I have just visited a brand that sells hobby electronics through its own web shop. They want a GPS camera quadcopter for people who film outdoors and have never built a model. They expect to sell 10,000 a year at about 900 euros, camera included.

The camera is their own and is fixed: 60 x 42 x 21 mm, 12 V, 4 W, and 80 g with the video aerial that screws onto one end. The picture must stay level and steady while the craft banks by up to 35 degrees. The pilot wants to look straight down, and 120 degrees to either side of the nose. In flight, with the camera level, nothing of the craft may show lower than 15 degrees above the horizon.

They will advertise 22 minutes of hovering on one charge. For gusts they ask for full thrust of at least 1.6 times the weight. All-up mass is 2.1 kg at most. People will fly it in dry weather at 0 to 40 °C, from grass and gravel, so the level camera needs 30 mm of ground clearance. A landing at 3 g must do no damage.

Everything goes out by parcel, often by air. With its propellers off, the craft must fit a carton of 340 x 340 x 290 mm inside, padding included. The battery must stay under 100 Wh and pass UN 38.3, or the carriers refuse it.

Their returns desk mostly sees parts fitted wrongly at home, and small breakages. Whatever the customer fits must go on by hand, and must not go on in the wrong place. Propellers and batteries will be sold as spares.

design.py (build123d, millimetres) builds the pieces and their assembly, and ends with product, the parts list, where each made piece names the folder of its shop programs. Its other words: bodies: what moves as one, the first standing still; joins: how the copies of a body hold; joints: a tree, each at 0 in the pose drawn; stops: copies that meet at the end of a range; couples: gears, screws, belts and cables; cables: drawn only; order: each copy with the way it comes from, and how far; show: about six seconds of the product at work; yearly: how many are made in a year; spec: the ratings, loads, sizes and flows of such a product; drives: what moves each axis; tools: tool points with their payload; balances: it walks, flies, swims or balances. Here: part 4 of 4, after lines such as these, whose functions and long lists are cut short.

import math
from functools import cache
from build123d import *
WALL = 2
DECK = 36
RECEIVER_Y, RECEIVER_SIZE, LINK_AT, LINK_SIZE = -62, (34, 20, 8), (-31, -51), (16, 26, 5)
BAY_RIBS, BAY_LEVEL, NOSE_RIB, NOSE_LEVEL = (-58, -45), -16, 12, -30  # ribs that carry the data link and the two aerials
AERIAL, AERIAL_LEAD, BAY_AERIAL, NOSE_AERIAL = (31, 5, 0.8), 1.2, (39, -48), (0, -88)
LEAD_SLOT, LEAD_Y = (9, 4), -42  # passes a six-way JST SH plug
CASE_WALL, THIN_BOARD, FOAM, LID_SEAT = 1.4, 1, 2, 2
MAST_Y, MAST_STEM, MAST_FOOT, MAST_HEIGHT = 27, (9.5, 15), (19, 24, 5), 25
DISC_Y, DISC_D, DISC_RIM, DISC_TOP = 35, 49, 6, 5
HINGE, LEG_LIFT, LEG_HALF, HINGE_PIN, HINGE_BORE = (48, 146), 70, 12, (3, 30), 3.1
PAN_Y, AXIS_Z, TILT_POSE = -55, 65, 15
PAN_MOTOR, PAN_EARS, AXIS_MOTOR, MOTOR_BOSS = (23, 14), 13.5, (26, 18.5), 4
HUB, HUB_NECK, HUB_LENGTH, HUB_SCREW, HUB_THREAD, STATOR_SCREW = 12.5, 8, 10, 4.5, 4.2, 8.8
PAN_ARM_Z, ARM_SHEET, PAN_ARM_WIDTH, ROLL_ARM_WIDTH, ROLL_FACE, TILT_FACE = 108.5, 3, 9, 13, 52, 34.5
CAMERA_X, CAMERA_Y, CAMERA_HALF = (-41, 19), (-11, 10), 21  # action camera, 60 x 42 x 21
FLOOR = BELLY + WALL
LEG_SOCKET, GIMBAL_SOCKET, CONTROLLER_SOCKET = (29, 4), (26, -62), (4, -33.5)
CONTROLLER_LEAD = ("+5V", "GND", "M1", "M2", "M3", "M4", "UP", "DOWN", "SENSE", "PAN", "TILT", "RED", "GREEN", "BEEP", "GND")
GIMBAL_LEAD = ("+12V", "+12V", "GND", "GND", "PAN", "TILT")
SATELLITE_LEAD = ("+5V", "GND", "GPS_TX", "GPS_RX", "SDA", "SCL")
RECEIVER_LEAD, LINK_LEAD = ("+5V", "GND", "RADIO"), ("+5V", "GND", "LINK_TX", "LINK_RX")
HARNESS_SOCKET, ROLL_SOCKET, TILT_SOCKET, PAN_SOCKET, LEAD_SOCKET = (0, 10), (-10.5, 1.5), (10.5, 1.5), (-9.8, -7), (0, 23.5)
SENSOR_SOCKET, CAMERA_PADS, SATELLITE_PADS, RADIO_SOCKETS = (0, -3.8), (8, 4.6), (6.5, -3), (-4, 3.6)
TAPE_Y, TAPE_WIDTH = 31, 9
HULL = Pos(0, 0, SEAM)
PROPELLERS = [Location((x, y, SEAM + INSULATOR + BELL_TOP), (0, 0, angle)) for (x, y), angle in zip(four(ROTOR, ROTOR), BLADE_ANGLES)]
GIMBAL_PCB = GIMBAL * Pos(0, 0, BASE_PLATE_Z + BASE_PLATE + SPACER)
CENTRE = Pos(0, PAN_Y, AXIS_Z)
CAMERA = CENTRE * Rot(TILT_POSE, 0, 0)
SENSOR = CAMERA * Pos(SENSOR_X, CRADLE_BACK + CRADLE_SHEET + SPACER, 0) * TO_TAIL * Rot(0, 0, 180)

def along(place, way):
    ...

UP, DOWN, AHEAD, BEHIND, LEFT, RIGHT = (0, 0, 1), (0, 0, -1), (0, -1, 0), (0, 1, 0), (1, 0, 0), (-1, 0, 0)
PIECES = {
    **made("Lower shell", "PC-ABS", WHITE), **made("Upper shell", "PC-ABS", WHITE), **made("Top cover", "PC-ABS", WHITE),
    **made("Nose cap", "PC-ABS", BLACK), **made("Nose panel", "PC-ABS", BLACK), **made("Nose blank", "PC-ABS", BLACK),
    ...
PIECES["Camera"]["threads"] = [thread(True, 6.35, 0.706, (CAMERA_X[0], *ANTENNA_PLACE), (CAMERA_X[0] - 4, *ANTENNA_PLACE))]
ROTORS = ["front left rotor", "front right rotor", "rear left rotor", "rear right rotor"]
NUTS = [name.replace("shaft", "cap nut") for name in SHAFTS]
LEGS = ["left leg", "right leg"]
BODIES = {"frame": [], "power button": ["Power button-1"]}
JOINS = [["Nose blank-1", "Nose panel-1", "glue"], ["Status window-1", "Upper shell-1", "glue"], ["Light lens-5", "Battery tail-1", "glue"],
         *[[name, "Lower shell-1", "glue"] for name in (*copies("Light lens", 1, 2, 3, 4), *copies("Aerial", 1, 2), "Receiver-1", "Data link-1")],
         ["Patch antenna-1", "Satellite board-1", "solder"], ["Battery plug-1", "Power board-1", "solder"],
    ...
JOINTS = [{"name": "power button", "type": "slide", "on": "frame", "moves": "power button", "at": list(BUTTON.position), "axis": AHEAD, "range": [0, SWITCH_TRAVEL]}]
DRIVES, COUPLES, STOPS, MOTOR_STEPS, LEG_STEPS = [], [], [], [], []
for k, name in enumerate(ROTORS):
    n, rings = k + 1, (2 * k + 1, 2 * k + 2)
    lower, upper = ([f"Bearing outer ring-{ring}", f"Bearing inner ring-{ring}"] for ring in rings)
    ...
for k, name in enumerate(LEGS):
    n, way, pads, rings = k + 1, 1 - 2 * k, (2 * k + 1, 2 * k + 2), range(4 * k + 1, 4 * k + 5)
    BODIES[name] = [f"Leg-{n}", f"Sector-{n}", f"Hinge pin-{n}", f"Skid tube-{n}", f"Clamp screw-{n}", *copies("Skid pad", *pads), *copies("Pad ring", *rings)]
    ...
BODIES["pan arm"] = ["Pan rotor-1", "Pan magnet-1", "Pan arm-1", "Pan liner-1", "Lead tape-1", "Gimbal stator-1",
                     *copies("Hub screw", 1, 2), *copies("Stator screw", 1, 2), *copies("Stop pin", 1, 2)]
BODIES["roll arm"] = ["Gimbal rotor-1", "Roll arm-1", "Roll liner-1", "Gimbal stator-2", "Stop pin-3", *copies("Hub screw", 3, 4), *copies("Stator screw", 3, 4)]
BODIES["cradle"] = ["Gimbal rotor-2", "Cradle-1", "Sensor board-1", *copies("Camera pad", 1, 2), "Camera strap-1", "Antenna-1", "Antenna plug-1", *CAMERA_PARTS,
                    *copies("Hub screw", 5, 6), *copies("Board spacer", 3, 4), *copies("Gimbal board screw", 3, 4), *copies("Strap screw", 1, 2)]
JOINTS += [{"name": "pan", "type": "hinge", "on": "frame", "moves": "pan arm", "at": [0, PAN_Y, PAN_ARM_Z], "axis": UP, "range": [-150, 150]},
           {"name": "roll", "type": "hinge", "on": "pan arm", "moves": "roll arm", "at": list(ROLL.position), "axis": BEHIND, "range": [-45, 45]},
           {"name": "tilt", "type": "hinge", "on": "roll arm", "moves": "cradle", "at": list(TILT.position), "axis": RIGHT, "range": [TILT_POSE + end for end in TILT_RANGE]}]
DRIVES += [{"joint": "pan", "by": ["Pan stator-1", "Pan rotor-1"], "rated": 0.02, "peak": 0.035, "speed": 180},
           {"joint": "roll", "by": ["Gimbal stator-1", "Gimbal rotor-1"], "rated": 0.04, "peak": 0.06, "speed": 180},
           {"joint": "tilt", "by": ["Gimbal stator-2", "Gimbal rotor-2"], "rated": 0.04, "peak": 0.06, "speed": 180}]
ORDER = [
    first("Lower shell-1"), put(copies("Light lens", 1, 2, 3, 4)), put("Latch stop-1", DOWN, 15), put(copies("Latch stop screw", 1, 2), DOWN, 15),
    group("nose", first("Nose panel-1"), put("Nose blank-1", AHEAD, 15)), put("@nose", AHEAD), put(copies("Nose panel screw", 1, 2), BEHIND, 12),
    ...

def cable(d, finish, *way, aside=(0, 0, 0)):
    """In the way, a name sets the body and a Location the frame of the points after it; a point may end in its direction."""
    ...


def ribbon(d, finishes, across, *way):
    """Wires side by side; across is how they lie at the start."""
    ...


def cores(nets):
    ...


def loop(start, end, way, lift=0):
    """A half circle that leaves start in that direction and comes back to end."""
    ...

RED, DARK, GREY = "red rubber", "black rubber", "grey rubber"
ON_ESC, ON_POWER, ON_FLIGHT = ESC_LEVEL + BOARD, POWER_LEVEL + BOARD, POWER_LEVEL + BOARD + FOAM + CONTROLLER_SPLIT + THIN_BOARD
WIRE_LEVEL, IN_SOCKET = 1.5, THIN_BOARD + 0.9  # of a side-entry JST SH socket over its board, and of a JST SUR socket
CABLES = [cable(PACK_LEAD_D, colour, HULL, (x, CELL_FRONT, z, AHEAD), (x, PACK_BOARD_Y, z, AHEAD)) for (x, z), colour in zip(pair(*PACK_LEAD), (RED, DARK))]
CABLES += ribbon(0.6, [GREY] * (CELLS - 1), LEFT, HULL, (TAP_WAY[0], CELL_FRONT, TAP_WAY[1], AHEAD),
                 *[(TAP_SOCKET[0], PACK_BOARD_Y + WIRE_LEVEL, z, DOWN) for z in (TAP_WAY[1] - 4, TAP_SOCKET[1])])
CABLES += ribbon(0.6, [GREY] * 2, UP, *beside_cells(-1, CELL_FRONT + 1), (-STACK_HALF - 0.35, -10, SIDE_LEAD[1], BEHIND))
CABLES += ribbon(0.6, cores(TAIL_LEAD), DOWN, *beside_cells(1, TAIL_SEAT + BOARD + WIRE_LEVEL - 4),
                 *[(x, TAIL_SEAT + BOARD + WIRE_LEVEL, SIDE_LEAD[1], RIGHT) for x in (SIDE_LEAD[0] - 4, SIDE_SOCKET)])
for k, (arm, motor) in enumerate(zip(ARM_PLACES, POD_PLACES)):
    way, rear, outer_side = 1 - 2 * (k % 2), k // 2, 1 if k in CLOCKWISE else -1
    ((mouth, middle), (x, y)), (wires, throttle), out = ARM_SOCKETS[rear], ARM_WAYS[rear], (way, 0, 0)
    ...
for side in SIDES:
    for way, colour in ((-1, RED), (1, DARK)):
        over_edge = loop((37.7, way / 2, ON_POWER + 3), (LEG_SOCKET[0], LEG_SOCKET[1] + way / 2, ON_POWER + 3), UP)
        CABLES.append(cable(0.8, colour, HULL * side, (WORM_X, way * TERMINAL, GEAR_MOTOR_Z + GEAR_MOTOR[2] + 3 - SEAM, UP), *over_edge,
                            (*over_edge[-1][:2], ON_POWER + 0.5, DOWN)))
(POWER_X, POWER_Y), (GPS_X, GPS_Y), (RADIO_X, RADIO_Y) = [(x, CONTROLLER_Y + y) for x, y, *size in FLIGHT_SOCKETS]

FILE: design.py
CABLES += ribbon(0.8, cores(CONTROLLER_LEAD), LEFT, HULL, (*CONTROLLER_SOCKET, ON_POWER + 0.5, UP),
                 *loop((*CONTROLLER_SOCKET, 26), (POWER_X, POWER_Y, 26), UP), (POWER_X, POWER_Y, ON_FLIGHT + 0.5, DOWN))
# the satellite lead goes round the controller's case, which leaves 50 mm of slack to plug it in
DISC_FLOOR = DECK + MAST_HEIGHT + WALL
CABLES += ribbon(0.6, cores(SATELLITE_LEAD), BEHIND, HULL, (GPS_X, GPS_Y, ON_FLIGHT + 0.5, UP), (GPS_X, GPS_Y, 28, UP), (GPS_X + 3, GPS_Y, 31, LEFT),
                 (22, GPS_Y + 8, 27.5, BEHIND), (22, MAST_Y - 8, 25.5, BEHIND), (14, MAST_Y, 25.5, RIGHT), (6, MAST_Y, 25.5, RIGHT), (0, MAST_Y, 31.5, UP),
                 (0, MAST_Y, DISC_FLOOR - 0.2, UP), (2.3, MAST_Y, DISC_FLOOR + 2.1, LEFT), (SATELLITE_PADS[0], DISC_Y + SATELLITE_PADS[1], DISC_FLOOR + 2.15, BEHIND))
CABLES += ribbon(0.8, cores(GIMBAL_LEAD), LEFT, HULL, *[(GIMBAL_SOCKET[0], GIMBAL_SOCKET[1] - run, ON_POWER + WIRE_LEVEL, AHEAD) for run in (0, 4)],
                 (GIMBAL_SOCKET[0], GIMBAL_SOCKET[1] - 8, ON_POWER - 2.5, DOWN), (21, -66, -3), (6, -48, -20),
                 (0, LEAD_Y, FLOOR, DOWN), GIMBAL_PCB, (0, LEAD_Y - PAN_Y + 5, 8.3, BEHIND),
                 *loop((0, LEAD_SOCKET[1] + 7, 8.3), (0, LEAD_SOCKET[1] + 7, THIN_BOARD + WIRE_LEVEL), BEHIND), (*LEAD_SOCKET, THIN_BOARD + WIRE_LEVEL, AHEAD))
for nets, start, x, y, level in ((RECEIVER_LEAD, (0, RECEIVER_Y - 6, FLOOR + RECEIVER_SIZE[2]), -2, RADIO_SOCKETS[0], 30),
                                 (LINK_LEAD, (LINK_AT[0] + 4, LINK_AT[1] - 10, BAY_LEVEL + LINK_SIZE[2]), -15, RADIO_SOCKETS[1], 31.6)):
    CABLES += ribbon(0.8, cores(nets), LEFT, HULL, (*start, UP), (x, -70, 8, UP), (x, -66, 21), (RADIO_X, -40, level - 0.5),
                     (RADIO_X, RADIO_Y + y - 4, level, BEHIND), (RADIO_X, RADIO_Y + y, level - 4, DOWN), (RADIO_X, RADIO_Y + y, ON_FLIGHT + 0.5, DOWN))
# the receiver's two aerials lie at right angles, clear of the boards, the cells and the gimbal's plates
ON_AERIAL = AERIAL[2] + AERIAL_LEAD / 2
CABLES += [cable(AERIAL_LEAD, GREY, HULL, (-14, RECEIVER_Y - RECEIVER_SIZE[1] / 2, FLOOR + 5, AHEAD), (-14, -78, -32.5),
                 (-7, NOSE_AERIAL[1] + 2, NOSE_LEVEL + ON_AERIAL + 0.4), (*NOSE_AERIAL, NOSE_LEVEL + ON_AERIAL, LEFT)),
           cable(AERIAL_LEAD, GREY, HULL, (RECEIVER_SIZE[0] / 2, RECEIVER_Y - 4, FLOOR + 6, LEFT), (24, -66.5, -28), (31, -65.5, -16.5),
                 *[(BAY_AERIAL[0], y, BAY_LEVEL + ON_AERIAL, BEHIND) for y in (BAY_RIBS[0] + 1, BAY_AERIAL[1])])]

CABLES += ribbon(0.8, [DARK] * 3, BEHIND, GIMBAL_PCB, (*PAN_SOCKET, THIN_BOARD + WIRE_LEVEL, RIGHT),
                 *loop((-17.5, PAN_SOCKET[1], THIN_BOARD + WIRE_LEVEL), (-17.5, -2, -6.8), RIGHT), (-PAN_EARS - 2.4, -2, -6.8, LEFT))
ROLL_BACK, UNDER_ARM = ROLL_FACE + MOTOR_BOSS + AXIS_MOTOR[1], PAN_ARM_Z - ARM_SHEET - AXIS_Z


def through_pan(socket, x):
    """From its socket down the pan shaft, along under the arm and its tape, and past the arm's side."""
    inward = (Vector(x, 0) - Vector(socket)).normalized()
    return [GIMBAL_PCB, (*socket, IN_SOCKET, tuple(inward)), (x - 4.2 * inward.X, -4.2 * inward.Y, IN_SOCKET, tuple(inward)), (x, 0, -2.3, DOWN), (x, 0, -8, DOWN),
            "pan arm", CENTRE, (x, 0, UNDER_ARM + 1, DOWN), (x, 4.2, UNDER_ARM - 3.2, BEHIND), (x, 18, UNDER_ARM - 0.7, BEHIND),
            (x, TAPE_Y + TAPE_WIDTH / 2, UNDER_ARM - 0.7, BEHIND), (6.2 + 0.7 * x, ROLL_FACE - 3, 31 + 1.2 * x, (0, 1, -0.4))]


def through_roll(socket, x, z):
    return [*through_pan(socket, x), (2 + x, ROLL_BACK - 2, 20.5 + x), (x, ROLL_BACK + 6, 6, DOWN), (x, ROLL_BACK, z, AHEAD),
            "roll arm", (x, ROLL_FACE - HUB_LENGTH - ARM_SHEET, z, AHEAD), (6, 34, z, LEFT), (18, 32, 1.5 * z), (27, 22, 3 * z)]


# the sensor lead's bight is 45 long and is glued down at both ends; the ends of the tilt draw it out to 28
CABLES += [cable(1, DARK, *through_pan(ROLL_SOCKET, -1.2), (3, ROLL_FACE + 6, 22, (-0.4, 0, -1)), (0, ROLL_FACE + 2, 11.5, DOWN)),
           cable(1, DARK, *through_roll(TILT_SOCKET, 1.2, -0.6), (29.5, 18.5, -7.2), (35, 15.5, -9), (TILT_FACE + 2, 11, -4, (0, -0.7, 0.7))),
           cable(1.3, DARK, *through_roll(HARNESS_SOCKET, 0, 0.6), (28.6, 16, 7), (28.6, 13.5, 15, (0, -0.3, 1)), (28.4, 7, 20.5, AHEAD),
                 "cradle", (27.6, 1.5, 14.5, DOWN), CAMERA, (25.8, 9.8, 4.5, (0, 1, -0.6)), (20, 16.4, -2.5), (12, 18.6, -10.5), (4.4, 19.4, -12.6, RIGHT),
                 SENSOR, (0, -8.2, IN_SOCKET, BEHIND), (*SENSOR_SOCKET, IN_SOCKET, BEHIND)),
           *ribbon(1, (DARK, RED), along(CAMERA, UP), "cradle", SENSOR, (*CAMERA_PADS, THIN_BOARD + 0.5, LEFT), CAMERA, (-19, 18.5, 3.5), (-25, CAMERA_Y[1], 3, AHEAD))]


def flight(turns, lift, pan=0, tilt=0, roll=0):
    move = {**{name: 360 * turns for name in ROTORS}, **{name: lift for name in LEGS}, "pan": pan, "tilt": tilt, "roll": roll}
    return {"move": move, "seconds": 1, "steady": True}


# Full thrust is 8.5 N a rotor at 10,000 rpm; a landing at 3 g on slippery ground turns each leg with 1.7 N m
LOADS = [*[{"on": name, "newtons": 8.5, "way": UP, "at": list(place.position)} for name, place in zip(NUTS, PROPELLERS)],
         *[{"joint": name, "newton_metres": 1.7} for name in LEGS]]

product = {
    "name": "GPS camera quadcopter", "yearly": 10000, "pieces": PIECES, "bodies": BODIES, "joins": JOINS, "joints": JOINTS, "stops": STOPS,
    "couples": COUPLES, "drives": DRIVES, "cables": CABLES, "order": ORDER, "balances": True,
    "tools": [{"on": "Cradle-1", "at": list(CENTRE.position), "payload_kg": 0.08}],
    "show": [flight(2.5, 23), flight(5, 47, 80, -30, 20), flight(7.5, LEG_LIFT, 0, -75), flight(10, 47, -80, -30, -20), flight(12.5, 23), flight(15, 0)],
    "spec": {"grams": 1900, "volts": 29.6, "watts": 240, "run_hours": 0.37, "loads": LOADS},
}
